**Background**

Electrical contractors fitting out shops, schools and offices need an indoor, wall-mounted panelboard that splits one 100 A feeder into 42 lighting and socket circuits. An upstream breaker protects it. The empty box goes up with the conduits; the electrical parts follow weeks later.

**Goals**

- 42 single-pole spaces, 14 a phase, with neighbouring poles on different phases.
- One neutral terminal for every circuit.
- A flush, lockable door over the breaker handles, opening at least 110 degrees. One finger works its latch, with at most 30 N.
- For wiring, the front swings at least 90 degrees without being lifted off. Live parts stay covered.
- Nothing lifted during installation exceeds 15 kg.
- Factory cost at most US$250 without breakers, at 4,000 panels a year.

**Constraints**

- 208Y/120 V, three phases, four wires, 60 Hz, 10 kA fault current.
- UL 67: 19.1 mm through air and 31.8 mm over surfaces between phases; 12.7 mm from live to earthed metal; terminals at most 50 K above the room at 100 A.
- UL 50, indoor: knockouts stand a 44 N push.
- Wall space 570 wide, 1,070 high, 170 mm deep. Wall studs at 406.4 mm centres.
- Feeder wires 6 AWG to 2/0; branch wires 14 to 4 AWG. Conduits of 1/2 to 2 in enter from above; the installer punches any holes below.
- Breakers, plug-on and bolt-on: 19.05 mm a pole, 76 long, 56 from base to shoulders; their faces fill an opening 58 long. Bolt-on tabs lie level with the base. Plug-on jaws grip the edges of a copper tail 8 wide and 4 thick just below it. A clip snaps round a bar 8 wide, 59.5 from the line end. Each side is relieved 1.5 deep over the first 32 mm, 11 high falling to 6.5.

---

**What sets the size**

Forty-two poles in one column are 42 x 19.05 = 800 mm long. The bars' far end needs 45 mm more and the feeder lugs 113 mm. In a box about 1,064 mm high inside, that leaves 106 mm to share between both ends, too little to bend 2/0 wire. Two columns of 21 are 400 mm long. In a box 508 x 965 mm they leave 189 mm from the lugs' mouths to the top wall.

The depth adds up from the wall: 1.5 mm of sheet, 18 mm of rail, 39 mm up to the breakers' seat, 56.6 mm for the breaker with its play, 1.5 mm of dead front and 32 mm up to the trim's face. That is 148.6 mm, or 152.4 mm over the screw heads.

**Three bars side by side**

Bars stacked one behind another, with 19.1 mm of air between them, would add 2 x (19.1 + 3) = 44 mm and make the panel 197 mm deep. So the bars lie flat, side by side, at 56 mm centres. Each is copper, 36 x 3 mm, which leaves 56 - 36 = 20 mm between edges.

At 100 A the full section carries 100 / 108 = 0.93 A/mm2. The narrowest section in the current's path, beside a 9.5 mm hole, carries 100 / 79.5 = 1.3 A/mm2.

A 10 kA fault peaks near 17 kA. Neighbouring bars then push with 2e-7 x 17,000² / 0.056, about 1 kN a metre. Moulded walls run along both edges of every bar to take it.

**One connector for two breakers**

Each row has a copper connector 4 mm thick, feeding a breaker on either side. Rows follow A, B, C, so each phase has seven rows and 14 poles. The outer connectors run down to the outer bars, and one shape turned round serves both. The middle ones stand on 20 mm copper posts.

The top face is level with the breakers' seat. A bolt-on tab lies on the 12.7 mm pad, and a jaw grips the 8 mm tail. Shaved and chamfered edges lead the jaw on.

Rows are only 19.05 mm apart, so barriers must lengthen the path between phases. They rise into the reliefs in the breakers' sides. Where two bus covers meet, two 1.3 mm barriers and a 0.3 mm gap fill 2.9 of the 3.0 mm between neighbouring breakers.

**Short mouldings, repeated**

The bases and bus covers are glass-filled PBT, rated V-0. A single base for all 21 rows would have about 400 x 196 mm of projected area; at 30 MPa in the mould that needs 2.4 MN of clamping. A three-row module needs about 0.33 MN. Seven a panel make 28,000 a year from one small mould. The price aim settles this.

The mouldings have 0.6 to 1 degree of draft on most walls and rounded roots. The clip rail on the cover is widest at the parting face, so its undercut needs no slide.

**Wires in, wires out**

The lugs are sawn from an aluminium extrusion, with a 13 mm bore for 2/0. A half-sheared peg in the copper under each lug stops it from turning.

Two aluminium bars of 21 terminals give 42 neutral terminals, and a third is the earth bar. Aluminium costs less than copper here. A sleeved copper strap, 19 x 3 mm, crosses above the phase bars and ties the neutral bars together. Beside its 4.5 mm screw holes it carries 100 / 43.5 = 2.3 A/mm2, over a few millimetres. Its ends stand 3 mm past the sides of the dead front's flanges, so each has a cap of the same PBT as the bases. The strap's outer screws hold the caps, and a bush in each cap keeps its screw from touching the copper.

**A box one person can hang**

The box is a galvanised channel with two screwed-in end walls, which come out for punching. In 1.5 mm sheet the channel weighs about 0.83 x 0.965 m x 11.78 kg/m2 = 9.4 kg, and the whole box about 12 kg. In 2 mm sheet it would weigh 16 kg and break the lifting limit. Galvanised sheet needs no paint, which serves the price.

Two Z rails carry the interior, which drops on four studs as one unit.

**Three layers at the front**

If the cover over the live parts were fixed to the swinging front, opening the front would bare the feeder lugs. So there is a separate dead front: a 1.5 mm steel pan in three lengths, on four brackets. Two windows, 58 x 401.45 mm, show the breakers' faces. The top cover's end wall passes 2 mm above the trim's frame. With a cover 27 mm shorter, the neutral bars' upper ends would stand 23 mm past the flanges; as it is, the flanges reach 27 - 23 = 4 mm past the bars.

The trim is 2 mm steel. A continuous hinge joins it to a fixed strip that is screwed to the box. Six screws, hidden under the door, hold the trim to the dead front. With them out it swings 173 degrees, until it meets the strip screws' heads.

**Hiding the door's hinges**

The door lies flush with 1.5 mm gaps. Its pins sit 7.1 mm behind the face and 13.4 mm outside the door's edge. Turned about that point, the edge meets the trim's face at 2 x atan(13.4 / 7.1) = 124 degrees. That contact is one stop; a hump on each hinge strap meets the trim's back as the other, and relieves the pin.

The latch bolt slides 6.5 mm and laps 4.5 mm behind the frame. Its spring has a rate near 1.2 N/mm and is compressed 12.5 mm at full travel, so it gives 15 N. With friction I estimate 25 N at the finger. A key turns a cam behind the bolt's tail.

**Processes at 4,000 a year**

- Box, rails and dead front: turret punching and brake bending. The volume doesn't justify large dies.
- Trim, door and small frames: laser cutting, with bends where needed. The two long side frames are slotted and roll formed.
- Connectors, brackets and hinge leaves, at 8,000 a year or more: progressive dies.
- Latch housing, bolt and bezel: zinc die casting.
- Insulating film, cards and nameplate: steel-rule dies.

Screws, studs, nuts, washers, the continuous hinge, the lock and the strap's sleeve are bought.

**Order of assembly**

1. Fit studs, end walls, spring nuts and earth bar to the box.
2. Lay the bases and neutral supports on the rails, then bars, film, posts and connectors. Screw the connectors down from the front.
3. Add bus covers, end barriers, strap with its end caps, terminal bars, lugs and brackets.
4. Put the interior on its studs and screw on the dead front.
5. Weld and paint trim and door. Hang the door, fit the latch, then screw the trim on.

**Check against the brief**

- Spaces: met; 21 rows of two, 14 poles a phase.
- Neutral terminals: met, 42.
- Door: met; flush, lockable, 124 degrees. Latch force: about 25 N, to be tested.
- Front: swing met, 173 degrees. Cover over live parts: met; the dead front stays in place and hides them from the front, once fillers close unused spaces. It reaches 4 mm past the neutral bars' upper ends, and caps cover the strap's ends.
- Heaviest lift: met; the box, about 12 kg.
- Cost: not costed, so the US$250 isn't shown to be kept; parts, labour and tooling must be priced before release. The short moulds, aluminium terminals and unpainted box serve it.
- Wall space: met; 511 x 968 x 152.4 mm. Wall holes are at 406.4 mm.
- Spacings: estimated at about 20 mm through air and 33 mm over surfaces between phases, and 13.5 mm from neutral to earthed metal. Margins are thin; to be measured on the first panel.
- Temperature rise and 10 kA fault: to be tested. The connectors' necks are the hottest spot to watch, at 100 / 31 = 3.2 A/mm2.
- Knockouts: three ties of 2 x 0.6 mm hold each slug; an estimated 190 N before they yield, to be tested.
- Conduits: met; 22 knockouts above, for 1/2, 3/4, 1, 1 1/4, 1 1/2 and 2 in, and a blank wall below. The top end wall is full: the 1 1/4 in knockout takes the room of two more for 3/4 in, but without it the installer would have to punch that size.
- Wires: the bores take the largest sizes. Grip on the smallest is to be tested.
- Breakers: to be tried in jaw, clip and relief before the moulds are cut, because the barriers nearly fill the reliefs.

There are three weak spots, which stay open. The earth bar has 21 terminals, so one earth wire for every circuit needs a second bar, which isn't in the model yet; the buyer has still to say whether it is wanted. The door is earthed only through its hinge pins' knurls and bare eyes, without a braid; that is usual for a door without electrical parts, but the resistance of this path is to be measured on the first panel, and a braid added if it is too high. A 50 N screwdriver push on one trim screw stresses an end cover's arm to an estimated 150 MPa, against a yield near 210 MPa. But EN 10130 lets a designer count on only 140 MPa for DC01, so the end covers must change to a steel with a higher guaranteed yield, such as the trim's S235.

design.py (build123d, millimetres) builds the pieces and their assembly, and ends with product, the parts list, where each made piece names the folder of its shop programs. Its other words: bodies: what moves as one, the first standing still; joins: how the copies of a body hold; joints: a tree, each at 0 in the pose drawn; after: joints that move first; holds_by: the pair that keeps a setting, or hand, or load; loose: taken away before the rest moves; stops: copies that meet at the end of a range; springs: their two ends; order: each copy with the way it comes from, and how far; show: about six seconds of the product at work; stands: false if it is held, hung or bolted down; mounted: what a wall, door or bench holds; comes_out: pulls right out; in_place: wound, tied or threaded where it sits; yearly: how many are made in a year; spec: the ratings, loads, sizes and flows of such a product; tools: tool points with their payload. Part 1 of 3:

FILE: design.py
"""42-circuit panelboard: 100 A main lugs, 208Y/120 V, hinged trim with a flush door."""
import functools
import math

from build123d import *


# Panel coordinates: X to the right, Y up from the trim's middle, Z out of the wall from the trim's face.

# Threads: major diameter, pitch
UNC_8, UNF_10, UNC_QUARTER, UNF_QUARTER, UNF_HALF = (4.17, 0.794), (4.83, 0.794), (6.35, 1.27), (6.35, 0.907), (12.7, 1.27)
TAP_DRILLS, DRILL_POINT = {UNC_8: 3.4, UNF_10: 4.1, UNF_QUARTER: 5.5, UNF_HALF: 11.5}, 140
CLEAR_8, CLEAR_10, CLEAR_QUARTER = 4.5, 5.4, 6.6
PILOT, PILOT_10, COLLAR_H = 3.3, 4.4, 1.3  # holes for tapping screws in plastic and thread-rolling screws in steel, and their collars

# Draft and inside radii of mouldings, and of die castings
DRAFT, FINE_DRAFT, SHUT_OFF, ROOT_R, TALL_ROOT_R, COVER_R = 1, 0.6, 3, 0.8, 0.9, 0.6
CAST_DRAFT, PIN_DRAFT, CAST_R = 1.5, 5, 0.4

# Trim and door
TRIM_W, TRIM_H, TRIM_T = 511, 968, 2
OPENING_W, OPENING_H, OPENING_R, DOOR_GAP = 328, 754, 5, 1.5
DOOR_W, DOOR_H, DOOR_R = OPENING_W - 2 * DOOR_GAP, OPENING_H - 2 * DOOR_GAP, 5
SEAM_X, SEAM = 211.5, 1.4
KNUCKLE, KNUCKLE_D, PIANO_L = 25.4, 7, 901.7
PIANO_LEAF, PIANO_T = 19, 1.5
PIANO_Z = KNUCKLE_D / 2 - TRIM_T - PIANO_T
NOTCH_W, NOTCH_L = 9, 905
TRIM_SWING = 173  # until the trim lies on the heads of the strip screws
STRIP_SCREWS = [(243, y) for y in (-356, 0, 356)]
NAMEPLATE, NAMEPLATE_AT = (101.6, 50.8, 1.5), (-4, 378)
WELD_MARK, WELD_MARKS = (6, 0.2), [(x, -391) for x in (-107, 0, 107)]  # dimples of the lower end frame's spot welds: diameter, depth
REST_W, REST_LEG, REST_LEAD = 50, 18, 3

# Frame behind the door opening
FRAME_T, FRAME_Y, CLEAR_W, CLEAR_H = 1.2, -2, 264, 732
FRAME_L, FRAME_OUT, FRAME_LIP, END_FRAME_LEG = 806, 192, 6, 12
END_FRAME_L = CLEAR_W - 1
GROOVE_X, GROOVE_W, GROOVE_DEEP, GROOVE_SLOPE = 148, 16.2, 5.5, 70
SLOT_L, SLOT_W, SLOT_YS, LEFT_SLOT_SHIFT = 38.1, 6.4, (87.5, 202, 349.5), -4
TOP_SCREW_Y, UPPER_SCREW_Y, LOWER_SCREW_Y, BOTTOM_SCREW_Y = 350, 191, -200, -354
TRIM_SCREWS = [(-GROOVE_X, TOP_SCREW_Y), (GROOVE_X, TOP_SCREW_Y), (GROOVE_X, UPPER_SCREW_Y),
               (-GROOVE_X, LOWER_SCREW_Y), (-GROOVE_X, BOTTOM_SCREW_Y), (GROOVE_X, BOTTOM_SCREW_Y)]
GROOVE_Z = -TRIM_T - GROOVE_DEEP

# Concealed door hinges
DOOR_OPEN, PIVOT_Z = 124, -7.1  # the pin's place
PIVOT_X = DOOR_W / 2 - PIVOT_Z * math.tan(math.radians(DOOR_OPEN / 2))  # fully open, the door's edge bears on the trim's face
HINGE_T, HINGE_R, HINGE_W, HINGE_PITCH = 2, 2, 41.3, 554
HINGE_FOOT, CRANK_R, CRANK_BEND, KNEE_BEND, HINGE_LEG = 14, 17, 65, 25, 5.5
ELBOW_BEND, RISER, STOP_BEND, STOP_LEVER = 145, 2.5, 30, 8
PIN_D, PIN_PLAY, EYE_W, CURL, SWAGE = 5, 0.2, 24, 290, 6
HINGE_YS = [FRAME_Y + HINGE_PITCH / 2, FRAME_Y - HINGE_PITCH / 2]
END_PLAY = 1.2  # between a leaf's eyes, for the welding jigs; the strap settles on the lower eye
LEAF_YS = [y + END_PLAY / 2 - PIN_PLAY for y in HINGE_YS]
LEAF_W, LEAF_REACH, LEAF_NOTCH = HINGE_W + END_PLAY + 2 * EYE_W, FRAME_OUT - PIVOT_X, 5
PIN_SHANK, PIN_L, PIN_HEAD, PIN_EDGE = PIN_D + 0.02, LEAF_W + 1, (7, 2), 0.5
HINGE_WINDOW = (143, 43.5)  # notch in the frame for a strap: where it begins, and its length
LEAF_WINDOW = (170, LEAF_W + 6)  # the same for a leaf
WINDOW_FLARE_X, WINDOW_FLARE = 159.5, 3  # the strap's notch opens out on the frame's land

# Latch, about its middle on the door's inner face
LATCH_X, LATCH_Y = -118, -12
LATCH_W, LATCH_L, LATCH_H, LATCH_WALL, LATCH_R = 24, 75, 20, 1.5, 1
LATCH_STEP, LATCH_STEP_Y, RECESS, RECESS_YS = 0.6, -11, 2.5, (-34.5, -23)
EAR_Y, EAR_R, EAR_W, EAR_APEX, EAR_Z, EAR_T = 45, 5.8, 22, 59, -10, 2.5
LOCK_Y, PLUG_D, PLUG_HOLE = 21.5, 12.7, 13
LOCK_BORE, SHELL_D, SHELL_END, LOCK_BOSS_D, LOCK_BOSS_END = 16, 16.04, -13.5, 19.4, -6
SCREW_BOSS_D, BOSS_THREAD_L, BOSS_DRILL_L = 8, 8.5, 11.5
CAM_R, CAM_W, CAM_T, TAIL_W, SHELL_RIB = 9.5, 5, 4, 5.5, 3
NOSE_Y, NOSE_W, NOSE_TIP, NOSE_NOTCH, NOSE_LAND, NOSE_RAMP = -28.5, 10, -18.5, -7, 1.5, 5.5
BOLT_TRAVEL, BOLT_PLAY, CATCH_Z, POCKET_Z = 6.5, 0.2, -FRAME_LIP - 0.7, -10.5
NOSE_CORE_X = -15  # where the pocket in the nose begins
CUP_L, CUP_END, SHUTTER_END = 25, 11, 17  # the finger cup, and the shutter behind it that closes the rest of the window
BEZEL, BEZEL_R, PULL, PULL_X = (40, 106, 2), 4, (25, 20), 3.5
PULL_Y = RECESS_YS[1] + LATCH_WALL + BOLT_PLAY + CUP_L / 2
SPRING_D, SPRING_WIRE, SPRING_L, SPRING_FREE, SPRING_COILS = 5.5, 0.6, 19, 25, 9
SPRING_X, SPRING_Z, SPRING_SEAT, SEAT_DEEP = -8.45, -15.5, 6.6, 0.5  # behind the finger cup, in line with the pull
LATCH_PLATE, LATCH_PLATE_X, LATCH_PLATE_R = (35.5, 130, 1.5), 10.5, 0.8
LATCH_GAP = 0.5  # round the latch in door and doubler

# Circuit directory
HOLDER_X, HOLDER_Y, HOLDER_W, HOLDER_H, HOLDER_T, HOLDER_RIM = -7, -26.5, 117.5, 185, 0.8, 5.5
LIP_REACH, LIP_L, TAB_W, TAB_REACH = 13, 154, 25, 16
CARD_T, CARD_W, CARD_PLAY, CARD_SEATS = 0.5, 101, 0.5, (7, 7.5, 8)
CARD_H, NOTE_H, COVER_H = 260, 152, 166

# Box
BOX_W, BOX_H, BOX_D, BOX_T = 508, 965, 146, 1.5
BOX_LIP, LIP_HOLE, END_FLANGE, CLIP_T = 19, 7.5, 22, 0.6
BACK_Z = -TRIM_T - CLIP_T - BOX_D
CORNER_SCREW_IN, CORNER_SCREW_ZS = 12, (32, 114)
WALL_HOLES, WALL_HOLE_D = (406.4, 863.6), 8
STUD_X, STUD_Y, STUD_L = 131, 410, 15.9
GROUND_AT, GROUND_PAD_D, GROUND_PAD_H = (-200, 290), 14, 5
# Knockouts for 2, 1 1/2, 1 1/4, 1, 3/4 and 1/2 in conduit (NEMA 250): diameter, place across, place from the back
KNOCKOUTS = [(62.7, -198, 73), (50, -29, 73), (44, -96, 73), (34.9, 28, 46), (34.9, 28, 100),
             *[(28.2, -141, y) for y in (43, 103)],
             *[(22.2, 74 + 36 * k, y) for k in range(5) for y in (37, 73, 109)]]
# Each slug is sheared through but for three ties. It stands the 44 N push of UL 50, and a tap with a screwdriver breaks it out
KNOCKOUT_H, KNOCKOUT_SLIT, KNOCKOUT_TIE, KNOCKOUT_TIES = 0.9, 0.12, 2, 3

# Dead front
POLE, ROWS = 19.05, 21  # 3/4 in plug-on and bolt-on branch breakers
STACK_Y, STACK_HALF = -21.5, POLE * ROWS / 2
FRONT_T, FRONT_Z, FRONT_L = 1.5, -32, 486
PAN_W, FLANGE_OUT = 274, 157
END_NOTCH_X, END_NOTCH = 81, (58, 50, 1.3)  # shallow notches in both ends: mouth, floor, depth
SKIRT, LAP = 10, 14
ARM_L, ARM_X, ARM_H, ARM_PLAY = 100, 99, 17, 0.5  # an end cover's walls run on behind the centre plate's corners as two angles
COVER_W = PAN_W + 2 * (FRONT_T + ARM_PLAY)
TONGUE_W = COVER_W - 4 * FRONT_T
WINDOW_W, WINDOW_PITCH, WINDOW_PLAY = 58, 107.5, 0.7
WINDOW_L = ROWS * POLE + 2 * WINDOW_PLAY
NICK, NICK_OFF = (2, 1.5), 6.35
FIX_X, FIX_Y, FIX_SLOT, LAP_SCREW_X, LAP_SCREW_Y = 85.7, 217.5, (8.5, 6), 106.5, 230
TOP_COVER_L, BOTTOM_COVER_L, COVER_SEAM = 181.5, 115.5, 0.2  # the top cover reaches past the neutral bars and the trim's frame

# Interior: heights from the rails' top, places along it from the end of the pole stack
RAIL_L, RAIL_T, RAIL_H, RAIL_IN, RAIL_WEB, RAIL_OUT = 838, 2, 18, 88, 120.5, 138.5
STUD_SLOT, KIT_HOLE_YS = (11, 7), (-400, -362, -324, 400)  # for studs and accessory kits
RAIL_Z = BACK_Z + BOX_T + RAIL_H
BRACKET_T, BRACKET_W, BRACKET_WEB, BRACKET_SCREW_X, BRACKET_END, BRACKET_R = 2, 19, 98, 108, 7.5, 2
BRACKET_H, TOOLING_HOLE = FRONT_Z - FRONT_T - RAIL_Z, 5
MODULE, MODULE_PLAY, ROW_YS, BETWEEN_ROWS = 3 * POLE, 0.3, (POLE, 0, -POLE), (-POLE / 2, POLE / 2)
MODULE_YS = [k * MODULE for k in range(3, -4, -1)]

# 3/4 in branch breaker: its case is a full pole wide and lies on connector, rest and clip rail, with its shoulders under the dead front.
# A bolt-on tab is level with its base; a plug-on jaw and the mounting clip close round what lies just under it.
# Toward the line end both sides of the case are relieved 1.5 deep for the phase barriers, 11 high at that end and 6.5 where the relief stops.
BREAKER_IN, BREAKER_L, BREAKER_H, BREAKER_PLAY, RELIEF_L = 17, 76, 56, 0.6, 32
SEAT_Z = BRACKET_H - BREAKER_H - BREAKER_PLAY

# Bus bars and branch connectors
BAR_W, BAR_T, BAR_PITCH, BAR_Z = 36, 3, 56, 12  # the height gives 31.8 of creepage through the troughs between them (UL 67)
BAR_XS, BAR_TOP = (-BAR_PITCH, 0, BAR_PITCH), BAR_Z + BAR_T
CLAMP_SCREW = 14
CLAMP_POST_D, CLAMP_POST_HOLE, CLAMP_POST_CORE, CLAMP_PILOT_L = 9.2, 9.5, 5, 13  # moulded posts take the barrier screws through the bars
BAR_FOOT, BAR_HEAD, HEAD_SCREW, BAR_PLAY = 24, 130, 121, 0.2
BAR_PIN_D, BAR_PIN_HOLE, BAR_PIN_YS = 4, 4.4, (0, POLE, 0)
FILM_W, FILM_T, FILM_OVER, FILM_R, FILM_HOLE = 68, 0.5, 8, 2, 11.4
LINK_T, PAD_W, PAD_L, PAD_Z, PAD_HOLE_X = 4, 12.7, 32.5, SEAT_Z, 11
NECK_W, TAIL_X, KNEE_X, LEG_SLOPE, FOOT_W, FOOT_X, FLARE_XS = 8, 30, 34.5, 70, 10, 64, (36.5, 40)
LEAD_X, LEAD_W, LEAD_ANGLE, LEAD_R = 17.5, 0.7, 30, 0.9  # lead-in for a jaw on the tails' shaved edges: start, width, angle, run-out
FOOT_SCREWS = [(-BAR_PITCH, POLE), (BAR_PITCH, -POLE)]  # in each module, under the bus cover
SOLE_X, SOLE_FLARE, BAR_COLLAR = 50, 1.5, 2  # the foot widens round its screw; height of the bars' tapped collars
STILT, STILT_PLAY, CRADLE_H, CRADLE_PLAY = (3, 12.5), 1, 3, 0.15  # a stilt under each tail, with two cheeks that keep the connector from turning
STILT_X = TAIL_X - STILT[0] / 2
HEEL_X = KNEE_X + (PAD_Z - LINK_T - BAR_TOP) / math.tan(math.radians(LEG_SLOPE))
SHIN, ANKLE = ((-x, (KNEE_X - x) * math.tan(math.radians(LEG_SLOPE)) - LINK_T / 2) for x in FLARE_XS)
POST_D, POST_BORE, POST_EDGE, POST_H = 11, 5.2, 0.4, PAD_Z - LINK_T - BAR_TOP

# Lugs, neutral and earth
LUG_AT, LUG_W, LUG_H, LUG_BODY, LUG_TANG, LUG_TANG_T, LUG_R = 82, 20, 33, 22, 18, 6, 1
LUG_BORE, LUG_BORE_Z, LUG_MOUTH, PEG_D, PEG_H, PEG_HOLE = 13, 14, 0.6, 5, 1.5, (5.2, 2)  # for 6 AWG to 2/0
PEG_OFF = (LUG_TANG + LUG_BODY) / 2
STRAP_AT, STRAP_W, STRAP_LOW, STRAP_HIGH, STRAP_CRANK, STRAP_END, STRAP_PLAY = 52.5, 19, 14, 31.5, 94, 160, 0.8
STRAP_SCREW_XS = (104.5, 153)  # each end is screwed down on both sides of its lug and terminal bar
STRAP_EAR_W, STRAP_EAR_END, STRAP_EAR_R = 18, 28.5, 1.5  # under the neutral lug, with its peg
SLEEVE_T, SLEEVE_L = 0.5, 178
STRAP_CAP_T, STRAP_CAP_IN, STRAP_CAP_PLAY, STRAP_CAP_R = 1.2, 5, 0.5, 0.4  # a cap on each end of the strap, under its outer screw
STRAP_CAP_BUSH, STRAP_CAP_HOLE = 6.2, 7.2  # the bush keeps that screw clear of the copper
NEUTRAL_X, NEUTRAL_LUG_X, NEUTRAL_Z = 142, -120, STRAP_LOW + BAR_T
TERMINAL_BAR, WAY, WAYS, WIRE_D, WIRE_Z = (11, 186, 15), 8, 23, 6.5, 6  # for 14 to 4 AWG
DRILL_OVER = 0.3  # the tap drill's point dimples the floor of a wire hole
LUG_DRILL_END, WIRE_DRILL_END = LUG_BORE_Z - LUG_BORE / 2 - DRILL_OVER, WIRE_Z - WIRE_D / 2 - DRILL_OVER
LUG_THREAD_END, WIRE_THREAD_END = LUG_DRILL_END + 4, WIRE_DRILL_END + 2.4  # past the middle of the wire hole, so that the screw's point reaches its floor
BAR_FIX = 9 * WAY
GROUND_PADS = [(GROUND_AT[0], GROUND_AT[1] + y) for y in (BAR_FIX, -BAR_FIX)]
WAY_YS = [y for k in range(WAYS) if abs(y := (k - WAYS // 2) * WAY) != BAR_FIX]
NEUTRAL_AT = STRAP_AT + BAR_FIX
WASHER_T, CLINCH_HOLE, CLINCH_HOLE_10, CLINCH_BITE = 1.2, 8.75, 6.35, 0.08

# Moulded bases
BASE_HALF, MODULE_HALF, FLOOR, WALL, RIB, RIM_T, TALL_WALL, BASE_EAR = 90, 98, 2.5, 2, 1.8, 3, 3.4, (14, 8, 2)
BASE_SCREW_X, MODULE_SCREW_X = BASE_HALF + 6, MODULE_HALF + 7
BOSS_D, PILLAR_D = 8.8, 10.4
END_BASE_L, END_BASE_EAR, END_BASE_RIBS, END_GUIDE_L = 45, 36, (4, CLAMP_SCREW), 18
LUG_BASE_L, LUG_BASE_EAR, LUG_BASE_RIBS = 142, 106, (4, CLAMP_SCREW, 36, 70, 94, 109)
LUG_BARRIER_AT, LUG_BARRIER_H, LUG_BARRIER_CORNER = 30, 62, 16
SUPPORT_OUT, SUPPORT_YS, SUPPORT_SCREWS = 162, (28, 186, 222), (82, 142, 174)
SUPPORT_H, CHEEK_T, CHEEK_H, SUPPORT_RIBS, GUSSET = 66, 2.8, 30, (96, 130, 162), (14, 18)
SUPPORT_POST_T, SUPPORT_POST_H = 4.3, BRACKET_H - FRONT_T - 0.3  # reaches up under the top cover

# Bus covers and end barriers
SEAT_PAD, SEAT_PAD_R, SEAT_PAD_PITCH = (12, 3.5, 2), 1.2, 18  # a rest under each breaker, level with the ribs; it locates nothing
DECK_T, DECK_TOP = 2.3, SEAT_Z - SEAT_PAD[2]
DECK_Z = DECK_TOP - DECK_T
VENTS, VENT_L, LEG_VENT = ((40.5, 47.5), (65, BREAKER_IN + BREAKER_L)), 15.3, (44.5, 12)
CLIP_RAIL_X, CLIP_RAIL_W = 76.5, 8  # the breakers' mounting clips reach through the outer vents and snap round it
CLIP_LEAD, CLIP_CATCH = 20, 1  # the angle of its lead-in, and its undercut on each side, at 45 degrees
CLIP_GROOVE = (2.4, 1.6, 3)  # cores the rail out: mouth, floor, depth
BARRIER_HALF, EDGE_BARRIER_HALF, BARRIER_T, EDGE_BARRIER_T = 52, 50, 2.2, 1.3
# Phase barriers above the seat: half width and height at the toe, then at the top
FIN = (BREAKER_IN + RELIEF_L - 1, 1, 30, 8.8)  # in the breakers' reliefs
CREST = (BREAKER_IN - 1, 12, 14, 14)  # between the two columns, beside the screw heads
TAIL_GAP = 1  # between a tail's end and the deck
KEEPER_T, KEEPER_H, KEEPER_GAP, KEEPER_TOE = 3, 6.5, 1.5, 4  # an arch holds each outer connector down by the middle of its pad
CELL_HALF, JOIST_H, HOLD_DOWN_W = 34, 8, 16  # under the deck: a cell round each connector, joists from rim to rim, and legs on the outer bars
CLAMP_WALL, CLAMP_WING = (82, 6, 68, 20), 7
CLAMP_LEG_X, CLAMP_LEG_L = 11, 10  # a leg on each side of a post holds the bar down
CLAMP_L, SCREEN_H, SCREEN_T = 27, 82, 2.8  # the screen shuts the lugs off from the breaker windows

# Bought screws: thread, length, head diameter, head height, kind
SCREWS = {"Trim screw": (UNF_10, 15.1, 13.5, 3.2, "serrated truss head machine screw"),
          "Strip screw": (UNC_QUARTER, 25.4, 14.5, 3.8, "serrated truss head machine screw"),
          "Dead front screw": (UNF_10, 9.5, 11.5, 3.2, "serrated truss head thread-rolling screw"),
          "Corner screw": (UNF_10, 9.5, 10.3, 3.8, "hex washer head thread-rolling screw"),
          "Rail screw": (UNF_10, 9.5, 9.4, 3.3, "pan head thread-rolling screw"),
          "Module screw": (UNF_10, 44.5, 9.4, 3.3, "pan head thread-rolling screw"),
          "Connector screw": (UNF_10, 31.8, 9.4, 3.3, "pan head machine screw"),
          "Foot screw": (UNF_10, 11.1, 9.4, 3.3, "pan head machine screw"),
          "Lug bolt": (UNC_QUARTER, 15.9, 12.4, 4.4, "pan head machine screw"),
          "Latch screw": (UNC_8, 9.5, 8.2, 2.9, "cross recessed pan head machine screw"),
          "Terminal bar screw": (UNF_10, 22.2, 7.9, 4.6, "fillister head machine screw")}
HEX_FLATS, HEX_WASHER_T = 7.9, 0.8
TEETH, TOOTH_H, TOOTH_MARGIN = 12, 0.3, 0.6  # under a serrated head; they cut through the paint and earth the sheet
# Self-clinching nuts: thread, hole, length of the shank, diameter and height of the body
CLINCH_NUTS = {"Clinch nut": (UNC_QUARTER, CLINCH_HOLE, 2.2, 11.1, 4.3), "Ground nut": (UNF_10, CLINCH_HOLE_10, 1.4, 8.7, 2.3),
               "Strap nut": (UNF_10, CLINCH_HOLE_10, 2.2, 8.7, 2.3)}
# Headless wire binding screws, backed out as shipped: length, height of the round point, how far they stand out
TERMINAL_SCREW_L, TERMINAL_POINT, TERMINAL_OUT, TERMINAL_SLOT = 12.7, 2.6, 4, (1.2, 1.6)
LUG_SCREW_L, LUG_POINT, LUG_SCREW_OUT = 19, 4.5, 6


# ---------------------------------------------------------------- sections and features

def traced(start, heading, moves):
    """Places and headings along a line of flats (a length) and bends (angle to the left, radius): a list for each move."""
    here, steps = Vector(start), []
    for move in moves:
        ahead = Vector(1, 0).rotate(Axis.Z, heading)
        if isinstance(move, tuple):
            angle, radius = move
            centre = here + ahead.rotate(Axis.Z, math.copysign(90, angle)) * radius
            steps.append([(centre + (here - centre).rotate(Axis.Z, a), heading + a) for a in (0, angle / 2, angle)])
        else:
            steps.append([(here, heading), (here + ahead * move, heading)])
        here, heading = steps[-1][-1]
    return steps


def formed(start, heading, moves, t):
    """Section of sheet t whose middle line makes these moves."""
    steps = [[[p + Vector(0, side * t / 2).rotate(Axis.Z, h) for p, h in step] for side in (1, -1)] for step in traced(start, heading, moves)]
    with BuildSketch() as section:
        with BuildLine():
            for left, right in steps:
                for points in (left, right):
                    Line(*points) if len(points) == 2 else ThreePointArc(*points)
            Line(steps[0][0][0], steps[0][1][0])
            Line(steps[-1][0][-1], steps[-1][1][-1])
        make_face()
    return section.sketch


def folded(corners, t):
    """Section of sheet t whose middle line runs through the corners, each bent at an inner radius of t."""
    radius = 1.5 * t
    legs = [Vector(b) - Vector(a) for a, b in zip(corners, corners[1:])]
    headings = [math.degrees(math.atan2(leg.Y, leg.X)) for leg in legs]
    turns = [(b - a + 180) % 360 - 180 for a, b in zip(headings, headings[1:])]
    setbacks = [0, *(radius * math.tan(math.radians(abs(a)) / 2) for a in turns), 0]
    moves = []
    for k, leg in enumerate(legs):
        moves += [leg.length - setbacks[k] - setbacks[k + 1], *((a, radius) for a in turns[k:k + 1])]
    return formed(corners[0], headings[0], moves, t)


def both_sides(half):
    """A symmetric middle line from its right half."""
    return [(-x, z) for x, z in reversed(half)] + list(half)


def outline(points, r=0):
    with BuildSketch() as sketch:
        with BuildLine():
            Polyline(*points, close=True)
        make_face()
        if r:
            fillet(sketch.vertices(), r)
    return sketch.sketch


def oblong(x0, x1, y0, y1, r=0):
    with BuildSketch() as sketch:
        with Locations(((x0 + x1) / 2, (y0 + y1) / 2)):
            RectangleRounded(abs(x1 - x0), abs(y1 - y0), r) if r else Rectangle(abs(x1 - x0), abs(y1 - y0))
    return sketch.sketch


def discs(d, places):
    with BuildSketch() as sketch:
        with Locations(*places):
            Circle(d / 2)
    return sketch.sketch


def along_x(section, x0, x1, mode=Mode.ADD):
    extrude(Plane.YZ.offset(x0) * section, x1 - x0, dir=(1, 0, 0), mode=mode)


def along_y(section, y0, y1, mode=Mode.ADD):
    extrude(Plane.XZ.offset(-y0) * section, y1 - y0, dir=(0, 1, 0), mode=mode)


def along_z(sketch, z0, z1, mode=Mode.ADD):
    extrude(Plane.XY.offset(z0) * sketch, z1 - z0, dir=(0, 0, 1), mode=mode)


def pierce(sketch):
    along_z(sketch, -2 * BOX_D, 2 * BOX_D, Mode.SUBTRACT)


def drafted(sketch, z0, z1, mode=Mode.ADD, draft=DRAFT):
    """A moulded wall, boss or pocket that has the sketch's size at z0 and narrows toward z1."""
    way = Vector(0, 0, math.copysign(1, z1 - z0))
    faces = [f if f.normal_at().dot(way) > 0 else f.mirror(Plane.XY) for f in sketch.faces()]
    extrude([Pos(0, 0, z0) * f for f in faces], abs(z1 - z0), taper=draft, mode=mode)


def collars(places, d, t, z, h=COLLAR_H):
    """Holes with a collar drawn down from the underside z of sheet t."""
    along_z(discs(d + t, places), z - h, z)
    pierce(discs(d, places))


def cored(d, places, z0, z1):
    """A moulded hole that has the diameter d at z0 and widens toward z1."""
    drafted(discs(d, places), z0, z1, Mode.SUBTRACT, -FINE_DRAFT)


def binding_holes(thread, places, drill_end, thread_end, top):
    """Holes for wire binding screws, drilled until the point meets the wire hole's floor and tapped as far as a tap goes."""
    drill, major = TAP_DRILLS[thread] / 2, thread[0] / 2
    shoulder = drill_end + drill / math.tan(math.radians(DRILL_POINT / 2))
    with BuildPart() as hole:
        revolve(Plane.XZ * outline([(0, drill_end), (drill, shoulder), (drill, thread_end), (major, thread_end), (major, top), (0, top)]), Axis.Z)
    add([Pos(x, y) * hole.part for x, y in places], mode=Mode.SUBTRACT)


def wall(x0, x1, y0, y1, top, draft=DRAFT):
    drafted(oblong(x0, x1, y0, y1), 0, top, draft=draft)


def rib_across(y, x0, x1, top, t=RIB, draft=DRAFT):
    wall(x0, x1, y - t / 2, y + t / 2, top, draft)


def rib_along(x, y0, y1, top, t=RIB, draft=DRAFT):
    wall(x - t / 2, x + t / 2, y0, y1, top, draft)


def level(part, z):
    return part.faces().filter_by(Plane.XY).filter_by_position(Axis.Z, z - 0.01, z + 0.01)


def inside_corners(part):
    """The edges along which walls, ribs and bosses meet each other or the floor."""
    solid, normals = part.solid(), {}
    for face in solid.faces():
        for edge in face.edges():
            normals.setdefault(edge, []).append(face.normal_at(edge @ 0.5))
    return ShapeList(edge for edge, n in normals.items() if n[0].dot(n[-1]) < 0.9 and solid.is_inside(edge @ 0.5 + (n[0] - n[-1]) * 0.05))


def sloped_ends(shape, z, y0, y1):
    """Cuts the upper corners off the cross walls that stand on z."""
    half, shoulder, crest_half, crest = shape
    rise = (crest - shoulder) / (half - crest_half)
    for s in (-1, 1):
        low, high = (s * (half + 1), z + shoulder - rise), (s * (crest_half - 1), z + crest + rise)
        along_y(outline([low, high, (low[0], high[1])]), y0, y1, Mode.SUBTRACT)


def four(x, y):
    return [(sx * x, sy * y) for sy in (1, -1) for sx in (-1, 1)]


def pair(x, y):
    return [(-x, y), (x, y)]


# ---------------------------------------------------------------- box

def body_line():
    side, lip = (BOX_W - BOX_T) / 2, BOX_D - BOX_T / 2
    return both_sides([(side, BOX_T / 2), (side, lip), (BOX_W / 2 - BOX_LIP, lip)])


def make_box_body():
    """Galvanised channel: back, sides and front lips. Origin: middle of the back, outside."""
    with BuildPart() as body:
        along_y(folded(body_line(), BOX_T), -BOX_H / 2, BOX_H / 2)
        pierce(discs(WALL_HOLE_D, four(WALL_HOLES[0] / 2, WALL_HOLES[1] / 2)))
        pierce(discs(UNC_QUARTER[0], four(STUD_X, STUD_Y)))
        for z, mode in ((BOX_T, Mode.ADD), (0, Mode.SUBTRACT)):  # embossed pads for the ground bar
            drafted(discs(GROUND_PAD_D + 2 * GROUND_PAD_H, GROUND_PADS), z, z + GROUND_PAD_H, mode, 45)
        pierce(discs(CLINCH_HOLE_10, GROUND_PADS))
        along_z(discs(LIP_HOLE, [p for x, y in STRIP_SCREWS for p in pair(x, y)]), BOX_D - BOX_T, BOX_D, Mode.SUBTRACT)
        along_x(discs(CLEAR_10, [p for z in CORNER_SCREW_ZS for p in pair(BOX_H / 2 - CORNER_SCREW_IN, z)]), -BOX_W, BOX_W, Mode.SUBTRACT)
    return body.part


END_WEB, END_LIP, END_RELIEF = BOX_W / 2 - 4 * BOX_T, BOX_W / 2 - BOX_LIP - 0.5, 4 * BOX_T
END_EAR = BOX_D - BOX_T - 0.2
END_ACROSS = both_sides([(BOX_W / 2 - 1.5 * BOX_T, z) for z in (BOX_T / 2, END_FLANGE)])
END_ALONG = [(1.5 * BOX_T, END_FLANGE), (1.5 * BOX_T, BOX_T / 2), (BOX_D - BOX_T / 2, BOX_T / 2), (BOX_D - BOX_T / 2, BOX_LIP)]


def end_wall(knockouts):
    """Flanged end that is screwed into the channel and comes out for punching. Origin: outer face, at the box's back; Y toward the front."""
    t, middle, inside = BOX_T, (BOX_D / 2, BOX_T / 2), BOX_W / 2 - 2 * BOX_T
    screws = [(y, CORNER_SCREW_IN) for y in CORNER_SCREW_ZS]
    with BuildPart() as end:
        along_y(folded(END_ACROSS, t), END_RELIEF, BOX_D - END_RELIEF)
        along_x(folded([*END_ALONG[:2], middle], t), -END_WEB, END_WEB)
        along_x(folded([middle, *END_ALONG[2:]], t), -END_LIP, END_LIP)
        for s in (-1, 1):
            along_z(oblong(s * (END_LIP + t), s * END_WEB, BOX_D / 2, END_EAR), 0, t)
            along_x(discs(PILOT_10 + t, screws), s * inside, s * (inside - COLLAR_H))
        along_x(discs(PILOT_10, screws), -BOX_W, BOX_W, Mode.SUBTRACT)
        for size in sorted({d for d, _, _ in knockouts}):
            places = [(x, y) for d, x, y in knockouts if d == size]
            slugs = discs(size - 2 * KNOCKOUT_SLIT, places)
            with BuildSketch(mode=Mode.PRIVATE) as slits:
                with Locations(*places):
                    Circle(size / 2)
                    with PolarLocations(size / 2, KNOCKOUT_TIES):
                        Rectangle(t, KNOCKOUT_TIE, mode=Mode.SUBTRACT)
                add(slugs, mode=Mode.SUBTRACT)
            pierce(slits.sketch)
            along_z(slugs, t, t + KNOCKOUT_H)
            along_z(slugs, 0, KNOCKOUT_H, Mode.SUBTRACT)
    return end.part


def make_bottom_end_wall():
    return end_wall([])


def make_top_end_wall():
    return end_wall(KNOCKOUTS)


# ---------------------------------------------------------------- trim

def hinge_notch(x):
    return oblong(x - NOTCH_W / 2, x + NOTCH_W / 2, -NOTCH_L / 2, NOTCH_L / 2)


def trim_blank():
    with BuildSketch() as blank:
        add(oblong(-TRIM_W / 2, SEAM_X - SEAM / 2, -TRIM_H / 2, TRIM_H / 2))
        RectangleRounded(OPENING_W, OPENING_H, OPENING_R, mode=Mode.SUBTRACT)
        add(hinge_notch(SEAM_X), mode=Mode.SUBTRACT)
    return blank.sketch


def make_trim_plate():
    """Origin: middle of the door opening, on the face."""
    with BuildPart() as plate:
        along_z(trim_blank(), -TRIM_T, 0)
        along_z(discs(WELD_MARK[0], WELD_MARKS), -WELD_MARK[1], 0, Mode.SUBTRACT)
    return plate.part


def make_fixed_strip():
    """Origin: middle of the seam, on the face."""
    with BuildPart() as strip:
        along_z(oblong(SEAM / 2, TRIM_W / 2 - SEAM_X, -TRIM_H / 2, TRIM_H / 2), -TRIM_T, 0)
        pierce(hinge_notch(0))
        pierce(discs(LIP_HOLE, [(x - SEAM_X, y) for x, y in STRIP_SCREWS]))
    return strip.part


def frame_line(side):
    land, floor = -FRAME_T / 2, -FRAME_T / 2 - GROOVE_DEEP
    mouth = GROOVE_W / 2 + GROOVE_DEEP / math.tan(math.radians(GROOVE_SLOPE))
    lip = (CLEAR_W + FRAME_T) / 2 - GROOVE_X
    line = [(lip, -FRAME_LIP), (lip, land), (-mouth, land), (-GROOVE_W / 2, floor), (GROOVE_W / 2, floor), (mouth, land), (FRAME_OUT - GROOVE_X, land)]
    return [(side * x, z) for x, z in line]


def hinge_window(y, across=lambda x: x - GROOVE_X):
    """Corners of the stepped notch for one hinge."""
    narrow, wide = HINGE_WINDOW[1], HINGE_WINDOW[1] + 2 * WINDOW_FLARE
    steps = [HINGE_WINDOW, (WINDOW_FLARE_X, narrow), (WINDOW_FLARE_X + WINDOW_FLARE, wide), (LEAF_WINDOW[0], wide),
             LEAF_WINDOW, (FRAME_OUT + 2, LEAF_WINDOW[1])]
    return [(across(x), y + s * length / 2) for s in (1, -1) for x, length in steps[::s]]


def side_frame(side, slot_shift, windows):
    """Door stop with a groove for the trim screws. Origin: middle of the groove, on the trim's back."""
    with BuildPart() as frame:
        along_y(folded(frame_line(side), FRAME_T), -FRAME_L / 2, FRAME_L / 2)
        with BuildSketch():
            with Locations(*[(0, s * y + slot_shift) for y in SLOT_YS for s in (-1, 1)]):
                SlotOverall(SLOT_L, SLOT_W, rotation=90)
        extrude(amount=-2 * GROOVE_DEEP, mode=Mode.SUBTRACT)
        for y in windows:
            pierce(outline(hinge_window(y), FRAME_T / 2))
    return frame.part


def make_latch_side_frame():
    return side_frame(-1, LEFT_SLOT_SHIFT, [])


def make_hinge_side_frame():
    return side_frame(1, 0, [y - FRAME_Y for y in HINGE_YS])


END_FRAME_LINE = [(0, -FRAME_T / 2), *(((FRAME_L - CLEAR_H - FRAME_T) / 2, z) for z in (-FRAME_T / 2, -END_FRAME_LEG))]
REST_LINE = [(TRIM_T / 2 + REST_LEAD, -REST_LEG), (TRIM_T / 2, -TRIM_T / 2), (REST_LEG + TRIM_T, -TRIM_T / 2)]


def make_end_frame():
    """Door stop across the top and bottom. Origin: middle of its free edge, on the trim's back."""
    with BuildPart() as frame:
        along_x(folded(END_FRAME_LINE, FRAME_T), -END_FRAME_L / 2, END_FRAME_L / 2)
    return frame.part


def make_rest_bracket():
    """Rides up on the box's lower lip and carries the trim while it is screwed on. Origin: its heel, on the trim's back."""
    with BuildPart() as bracket:
        along_x(folded(REST_LINE, TRIM_T), -REST_W / 2, REST_W / 2)
    return bracket.part


def make_nameplate():
    """Origin: middle of the lower edge, on the face."""
    w, h, t = NAMEPLATE
    with BuildPart() as plate:
        along_z(oblong(-w / 2, w / 2, 0, h, 0.5), -t, 0)
    return plate.part


def leaf_path():
    """Flat, swage and eye. The swage lifts the pin so that the strap's eye turns clear of the trim."""
    eye, bend, flat_z = (PIN_D + HINGE_T) / 2, HINGE_R + HINGE_T / 2, -TRIM_T - PIVOT_Z - HINGE_T / 2
    sin, cos = math.sin(math.radians(SWAGE)), math.cos(math.radians(SWAGE))
    ramp = (flat_z - eye * cos - bend * (1 - cos)) / sin
    return (LEAF_REACH, flat_z), [LEAF_REACH - ramp * cos - (bend - eye) * sin, (SWAGE, bend), ramp, (CURL - SWAGE, eye)]


def make_hinge_leaf():
    """Two curled eyes that hold the pin on the trim's back. Origin: middle of the pin."""
    heel, moves = leaf_path()
    with BuildPart() as leaf:
        along_y(formed(heel, 180, moves, HINGE_T), -LEAF_W / 2, LEAF_W / 2)
        pierce(oblong(-LEAF_REACH, LEAF_NOTCH, EYE_W - LEAF_W / 2, LEAF_W / 2 - EYE_W, HINGE_T / 2))
    return leaf.part


def strap_path():
    """Foot, crank, leg, elbow, arm and eye, with the door shut.
    The arm's hump meets the trim's back as the door's edge meets its face: the two stops take a push on the open door off the pin."""
    t = HINGE_T
    eye, bend, foot_z = (PIN_D + PIN_PLAY + t) / 2, HINGE_R + t / 2, -TRIM_T - PIVOT_Z - t / 2
    hump = Vector(-STOP_LEVER, foot_z - bend)
    lean = math.asin((eye - bend) / hump.length)
    heading = math.degrees(math.atan2(hump.Y, hump.X) + lean) + DOOR_OPEN
    ankle = 180 - heading - STOP_BEND + ELBOW_BEND + KNEE_BEND + CRANK_BEND
    root = Vector(0, -eye).rotate(Axis.Z, heading)

    def from_eye(land):
        moves = [hump.length * math.cos(lean), (STOP_BEND, bend), RISER, (-ELBOW_BEND, bend), HINGE_LEG, (-KNEE_BEND, bend), t,
                 (-CRANK_BEND, CRANK_R - t / 2), land, (ankle, bend), HINGE_FOOT]
        return traced(root, heading, moves)[-1][-1][0], moves

    toe, moves = from_eye((foot_z - from_eye(0)[0].Y) / math.sin(math.radians(ankle)))
    return (toe.X, toe.Y), [*((-m[0], m[1]) if isinstance(m, tuple) else m for m in reversed(moves)), (-CURL, eye)]


def make_hinge_strap():
    """Origin: middle of the pin."""
    toe, moves = strap_path()
    with BuildPart() as strap:
        along_y(formed(toe, 0, moves, HINGE_T), -HINGE_W / 2, HINGE_W / 2)
    return strap.part


def make_hinge_pin():
    """Headed pin, knurled under the head and driven into the leaf's eyes. Origin: under the head."""
    with BuildPart() as pin:
        along_z(discs(PIN_SHANK, [(0, 0)]), -PIN_L, 0)
        along_z(discs(PIN_HEAD[0], [(0, 0)]), 0, PIN_HEAD[1])
        chamfer(pin.edges().sort_by(Axis.Z)[0], PIN_EDGE)
        fillet(pin.edges().sort_by(Axis.Z)[-1], PIN_EDGE)
    return pin.part


# ---------------------------------------------------------------- door, latch and directory

EARS = [(0, EAR_Y), (0, -EAR_Y)]


def pull_window(more=0.0):
    w, h = PULL[0] / 2 + more, PULL[1] / 2 + more
    return oblong(PULL_X - w, PULL_X + w, PULL_Y - h, PULL_Y + h, 2)


def cup_way(play, end, r=0):
    return oblong(0, end, PULL_Y - CUP_L / 2 - play, PULL_Y + CUP_L / 2 + play, r)


def make_door():
    """Origin: middle of its outer face."""
    w, h, latch = DOOR_W / 2, DOOR_H / 2, Pos(LATCH_X, LATCH_Y)
    with BuildPart() as door:
        along_z(oblong(-w, w, -h, h, DOOR_R), -TRIM_T, 0)
        pierce(latch * pull_window(LATCH_GAP))
        pierce(latch * discs(LOCK_BOSS_D + 2 * LATCH_GAP, [(0, LOCK_Y)]))
        pierce(latch * discs(SCREW_BOSS_D + 2 * LATCH_GAP, EARS))
    return door.part


def make_latch_plate():
    """Doubler round the latch. Origin: the latch's middle, on the door."""
    w, h, t = LATCH_PLATE
    with BuildPart() as plate:
        along_z(oblong(LATCH_PLATE_X - w / 2, LATCH_PLATE_X + w / 2, -h / 2, h / 2, LATCH_PLATE_R), -t, 0)
        with BuildSketch():
            RectangleRounded(LATCH_W + 2 * LATCH_GAP, LATCH_L + 2 * LATCH_GAP, LATCH_PLATE_R)
            SlotCenterToCenter(2 * EAR_Y, SCREW_BOSS_D + 2 * LATCH_GAP, rotation=90)
            add(cup_way(LATCH_GAP, CUP_END + BOLT_TRAVEL + LATCH_GAP, LATCH_PLATE_R))
        extrude(amount=-t, mode=Mode.SUBTRACT)
    return plate.part


def cast(sketch, z0, z1, mode=Mode.ADD, r=0):
    """A die-cast wall, boss or pocket that has the sketch's size at z0 and narrows toward z1, where its edge has the radius r."""
    lean = abs(z1 - z0) * math.tan(math.radians(CAST_DRAFT))
    for face in sketch.faces():
        tip = Face(face.outer_wire().offset_2d(-lean, kind=Kind.INTERSECTION))
        with BuildPart() as feature:
            loft([Pos(0, 0, z0) * face, Pos(0, 0, z1) * tip], ruled=True)
            if r:
                fillet(level(feature.part, z1).edges(), r)
        add(feature.part, mode=mode)


def case_plan(inset, notches):
    w, h = LATCH_W - 2 * inset, LATCH_L - 2 * inset
    with BuildSketch() as plan:
        Rectangle(w, h)
        add(notches, mode=Mode.SUBTRACT)
        fillet(plan.vertices(), LATCH_R)
    return plan.sketch


def housing_body():
    """The housing with its ears, before it is cored out from the rim."""
    with BuildPart() as body:
        cast(case_plan(0, [oblong(LATCH_W / 2 - RECESS, LATCH_W, *RECESS_YS)]), 0, -LATCH_H - LATCH_STEP)
        drafted(oblong(-LATCH_W, LATCH_W, LATCH_STEP_Y, LATCH_L), -LATCH_H - LATCH_STEP, -LATCH_H, Mode.SUBTRACT, draft=30)
        with BuildSketch(mode=Mode.PRIVATE) as ear:
            root = LATCH_L / 2 - LATCH_R
            Polygon((-EAR_W / 2, root), (EAR_W / 2, root), (0, EAR_APEX), align=None)
            fillet(ear.vertices().sort_by(Axis.Y)[-1], EAR_R)
        for turn in (0, 180):
            cast(ear.sketch.rotate(Axis.Z, turn), 0, EAR_Z - EAR_T)
    return body.part


def spring_seat(end):
    return oblong(SPRING_X - BOLT_PLAY, end, PULL_Y - SPRING_SEAT / 2, PULL_Y + SPRING_SEAT / 2, LATCH_R)


def make_latch_housing():
    """Die-cast case with two ears. The bolt runs in a notch in each long wall: its nose in one, its cup in the other. Origin: middle of its rim."""
    floor, way, body = LATCH_WALL - LATCH_H, NOSE_W / 2 + BOLT_PLAY, housing_body()
    recess_wall = oblong(LATCH_W / 2 - RECESS - LATCH_WALL, LATCH_W, -LATCH_L, RECESS_YS[1] + LATCH_WALL)
    with BuildPart() as housing:
        add(body)
        cast(case_plan(LATCH_WALL, [recess_wall]), 0, floor, Mode.SUBTRACT, CAST_R)
        cast(cup_way(BOLT_PLAY, LATCH_W), 0, POCKET_Z - LATCH_WALL - BOLT_PLAY, Mode.SUBTRACT, CAST_R)
        cast(spring_seat(LATCH_W / 2 - LATCH_WALL + SEAT_DEEP), 0, floor, Mode.SUBTRACT, CAST_R)
        for s in (-1, 1):
            cast(oblong(-LATCH_W, LATCH_W, s * LATCH_L / 2, s * LATCH_L), 0, EAR_Z, Mode.SUBTRACT, CAST_R)
        cast(oblong(-LATCH_W, NOSE_NOTCH, NOSE_Y - way, NOSE_Y + way), 0, -LATCH_H - LATCH_STEP, Mode.SUBTRACT)
        drafted(discs(PLUG_HOLE, [(0, LOCK_Y)]), -LATCH_H, floor, Mode.SUBTRACT, -PIN_DRAFT)
        drafted(discs(CLEAR_8, EARS), EAR_Z - EAR_T, EAR_Z, Mode.SUBTRACT, -PIN_DRAFT)
    return housing.part


def bezel_body():
    """The bezel before its three bosses are bored. A notch in the middle one takes the rib of the lock's shell."""
    (w, h, t), notch = BEZEL, SHELL_RIB / 2 + BOLT_PLAY
    with BuildPart() as body:
        drafted(oblong(-w / 2, w / 2, -h / 2, h / 2, BEZEL_R), TRIM_T, TRIM_T + t, draft=PIN_DRAFT)
        fillet(level(body.part, TRIM_T + t).edges(), t / 2)
        cast(discs(SCREW_BOSS_D, EARS), TRIM_T, EAR_Z)
        cast(discs(LOCK_BOSS_D, [(0, LOCK_Y)]), TRIM_T, LOCK_BOSS_END)
        fillet([wire.edge() for wire in level(body.part, TRIM_T)[0].inner_wires()], CAST_R)
        drafted(pull_window(), TRIM_T + t, TRIM_T, Mode.SUBTRACT, PIN_DRAFT)
        cast(oblong(-notch, notch, LOCK_Y, LOCK_Y + LOCK_BORE), LOCK_BOSS_END, LOCK_BOSS_END + 2 * notch, Mode.SUBTRACT, CAST_R)
    return body.part


def make_latch_bezel():
    """Face plate outside the door, with the finger window, the lock's seat and two tapped bosses. Origin: as the housing's."""
    body = bezel_body()
    with BuildPart() as bezel:
        add(body)
        pierce(discs(LOCK_BORE, [(0, LOCK_Y)]))
        along_z(discs(TAP_DRILLS[UNC_8], EARS), EAR_Z, EAR_Z + BOSS_DRILL_L, Mode.SUBTRACT)
        along_z(discs(UNC_8[0], EARS), EAR_Z, EAR_Z + BOSS_THREAD_L, Mode.SUBTRACT)
    return bezel.part


BOLT_FRONT, BOLT_BACK = -BOLT_PLAY, LATCH_WALL + BOLT_PLAY - LATCH_H
BOLT_XS = LATCH_WALL - LATCH_W / 2, LATCH_W / 2 - LATCH_WALL - BOLT_TRAVEL
BOLT_YS = PULL_Y - CUP_L / 2, PULL_Y + CUP_L / 2
SHUTTER_Z = BOLT_FRONT - LATCH_PLATE[2] - BOLT_PLAY
BOLT_HEEL = BOLT_XS[1] - RECESS - BOLT_PLAY
NOSE_YS = NOSE_Y - NOSE_W / 2, NOSE_Y + NOSE_W / 2


def nose_ramp(inset):
    """Cuts away what lies outside the nose's ramp, or outside a plane that much inside it."""
    top = CATCH_Z - NOSE_LAND
    x = NOSE_TIP + inset * math.hypot(1, NOSE_RAMP / (top - BOLT_BACK))
    along_y(outline([(x, top), (x + NOSE_RAMP, BOLT_BACK), (x, BOLT_BACK)]), *NOSE_YS, Mode.SUBTRACT)

def nose_core():
    """The room in the nose and its heel, behind the ramp."""
    (y0, y1), left, low, t = NOSE_YS, BOLT_XS[0], BOLT_YS[0], LATCH_WALL
    plan = outline([(NOSE_CORE_X, y0 + t), (BOLT_HEEL - t, y0 + t), (BOLT_HEEL - t, low), (left + t, low), (left + t, y1 - t), (NOSE_CORE_X, y1 - t)])
    with BuildPart() as core:
        cast(plan, BOLT_FRONT, BOLT_BACK + t)
        nose_ramp(t)
        fillet(core.edges().filter_by_position(Axis.Z, BOLT_BACK, BOLT_FRONT - 1), ROOT_R)
    return core.part


def bolt_body():
    """The bolt with its ramp and the pockets in its back, before it is cored out from the front."""
    (left, right), (low, high), (y0, y1) = BOLT_XS, BOLT_YS, NOSE_YS
    t, heel, tail, tail_end = LATCH_WALL, BOLT_HEEL, -CAM_W / 2 - BOLT_PLAY, LOCK_Y - PLUG_D / 2
    lean = (BOLT_FRONT - BOLT_BACK) * math.tan(math.radians(CAST_DRAFT))
    with BuildPart() as body:
        with BuildSketch(mode=Mode.PRIVATE) as plan:
            Polygon((NOSE_TIP, y0), (heel, y0), (heel, low), (SHUTTER_END, low), (SHUTTER_END, high), (tail, high), (tail, tail_end),
                    (tail - TAIL_W, tail_end), (tail - TAIL_W, high), (left, high), (left, y1), (NOSE_TIP, y1), align=None)
            fillet(plan.vertices().filter_by(lambda v: v.X > left or v.Y > low), LATCH_R)
        cast(plan.sketch, BOLT_FRONT, BOLT_BACK, r=CAST_R)
        nose_ramp(0)
        for x, z in ((right, POCKET_Z - t), (CUP_END, SHUTTER_Z - t)):  # steps behind the cup and behind the shutter; the first is the stop
            cast(oblong(x - lean, LATCH_W, low - t, high + t), BOLT_BACK, z, Mode.SUBTRACT)
        reliefs = [oblong(left + t, right - t, PULL_Y + s * (SPRING_SEAT / 2 + t), PULL_Y + s * (CUP_L / 2 - t), t) for s in (-1, 1)]
        for pocket in (spring_seat(right + t), *reliefs):
            cast(pocket, BOLT_BACK, SPRING_Z + SPRING_SEAT / 2, Mode.SUBTRACT, CAST_R)
    return body.part


def make_latch_bolt():
    """Slider with finger cup, shutter, ramped nose, spring pocket and a tail for the lock's cam; it is greased. Origin: as the housing's."""
    left, (low, high), t, body, core = BOLT_XS[0], BOLT_YS, LATCH_WALL, bolt_body(), nose_core()
    with BuildPart() as bolt:
        add(body)
        cast(oblong(left + t, -left - t, low + t, high - t, t), BOLT_FRONT, POCKET_Z, Mode.SUBTRACT, ROOT_R)
        cast(oblong(CUP_END, LATCH_W, low - t, high + t), BOLT_FRONT, SHUTTER_Z, Mode.SUBTRACT, CAST_R)
        cast(oblong(-LATCH_W, left, -LATCH_L / 2, low), BOLT_FRONT, CATCH_Z, Mode.SUBTRACT)
        add(core, mode=Mode.SUBTRACT)
        cast(oblong(-LATCH_W, LATCH_W, high, LOCK_Y), BOLT_FRONT, SHELL_END - 2 * BOLT_PLAY, Mode.SUBTRACT)
    return bolt.part


def lip_line(edge, inward, reach):
    """A lip of the holder, from the frame's outer edge over its joggle."""
    root, gap = HOLDER_RIM + HOLDER_T, 3 * CARD_T + CARD_PLAY
    return [(edge + inward * u, z - HOLDER_T / 2) for u, z in ((0, 0), (root, 0), (root + gap, -gap), (reach, -gap))]


def holder_frame():
    w, h = HOLDER_W / 2, HOLDER_H / 2
    with BuildSketch() as frame:
        Rectangle(HOLDER_W, HOLDER_H)
        add(oblong(HOLDER_RIM - w, w - HOLDER_RIM, HOLDER_RIM - h, 2 * h, 1), mode=Mode.SUBTRACT)
    return frame.sketch


def make_directory_holder():
    """U-shaped frame with three raised lips. Origin: its middle, on the door."""
    with BuildPart() as holder:
        along_z(holder_frame(), -HOLDER_T, 0)
        for s in (-1, 1):
            along_y(folded(lip_line(s * HOLDER_W / 2, -s, LIP_REACH), HOLDER_T), -LIP_L / 2, LIP_L / 2)
        along_x(folded(lip_line(-HOLDER_H / 2, 1, TAB_REACH), HOLDER_T), -TAB_W / 2, TAB_W / 2)
    return holder.part


def leaf_of(height):
    """Origin: middle of the lower edge."""
    with BuildPart() as card:
        along_z(oblong(-CARD_W / 2, CARD_W / 2, 0, height, CARD_T), -CARD_T, 0)
    return card.part


def make_directory_card():
    return leaf_of(CARD_H)


def make_note_card():
    return leaf_of(NOTE_H)


def make_card_cover():
    return leaf_of(COVER_H)


# ---------------------------------------------------------------- dead front

FLANGE_Z = GROOVE_Z - FRAME_T - FRONT_Z


def pan_line(floor, width=PAN_W):
    """Middle line of the dead front with its face at floor: walls, seating flanges and skirts."""
    mid = FRONT_T / 2
    wall, top, skirt = width / 2 + mid, FLANGE_Z - mid, FLANGE_OUT - mid
    return both_sides([(wall, floor - mid), (wall, top), (skirt, top), (skirt, FLANGE_Z - SKIRT)])


def trim_collars(ys):
    collars([p for y in ys for p in pair(GROOVE_X, y)], UNF_10[0], FRONT_T, FLANGE_Z - FRONT_T)


def end_notch():
    mouth, floor, depth = END_NOTCH
    return [(s * x / 2, s * y) for s in (1, -1) for x, y in ((floor, -depth), (mouth, 0), (floor, depth))]


def make_dead_front():
    """Centre plate with both breaker windows, which are nicked at every pole. Breakers or the installer's fillers close them. Origin: middle of its face."""
    with BuildPart() as front:
        along_y(folded(pan_line(0), FRONT_T), -FRONT_L / 2, FRONT_L / 2)
        with BuildSketch():
            with Locations(*pair(WINDOW_PITCH / 2, 0)):
                Rectangle(WINDOW_W, WINDOW_L)
                with Locations((-WINDOW_W / 2, NICK_OFF), (WINDOW_W / 2, -NICK_OFF)):
                    with GridLocations(0, POLE, 1, ROWS):
                        Rectangle(2 * NICK[0], NICK[1])
            with Locations(*four(FIX_X, FIX_Y)):
                SlotOverall(*FIX_SLOT, rotation=90)
            with Locations(*four(LAP_SCREW_X, LAP_SCREW_Y)):
                Circle(CLEAR_10 / 2)
            with Locations(*four(END_NOTCH_X, FRONT_L / 2)):
                Polygon(*end_notch(), align=None)
        extrude(amount=-FRONT_T, mode=Mode.SUBTRACT)
        trim_collars([UPPER_SCREW_Y - STACK_Y, LOWER_SCREW_Y - STACK_Y])
    return front.part


def tongue_line(length):
    floor, wall = -1.5 * FRONT_T, length + FRONT_T / 2
    return [(-LAP, floor), (wall, floor), (wall, FLANGE_Z)]


def end_cover(length, screw_y):
    """Pan with an end wall and a tongue that laps under the centre plate. Its two arms bear behind
    the centre plate's walls, and take a push on its free end. Origin: the seam, on the centre plate's face."""
    t, floor, side = FRONT_T, -1.5 * FRONT_T, (COVER_W + FRONT_T) / 2
    with BuildPart() as cover:
        along_y(folded(pan_line(-t, COVER_W), t), COVER_SEAM, length - 2 * t)
        along_x(folded(tongue_line(length), t), -TONGUE_W / 2, TONGUE_W / 2)
        for s in (-1, 1):
            along_y(folded([(s * ARM_X, floor), (s * side, floor), (s * side, ARM_H)], t), -ARM_L, COVER_SEAM)
        collars(pair(LAP_SCREW_X, LAP_SCREW_Y - FRONT_L / 2), PILOT_10, t, -2 * t)
        trim_collars([abs(screw_y - STACK_Y) - FRONT_L / 2])
    return cover.part


def make_top_cover():
    return end_cover(TOP_COVER_L, TOP_SCREW_Y)


def make_bottom_cover():
    return end_cover(BOTTOM_COVER_L, BOTTOM_SCREW_Y)


BRACKET_NUT_X = FIX_X - BRACKET_SCREW_X
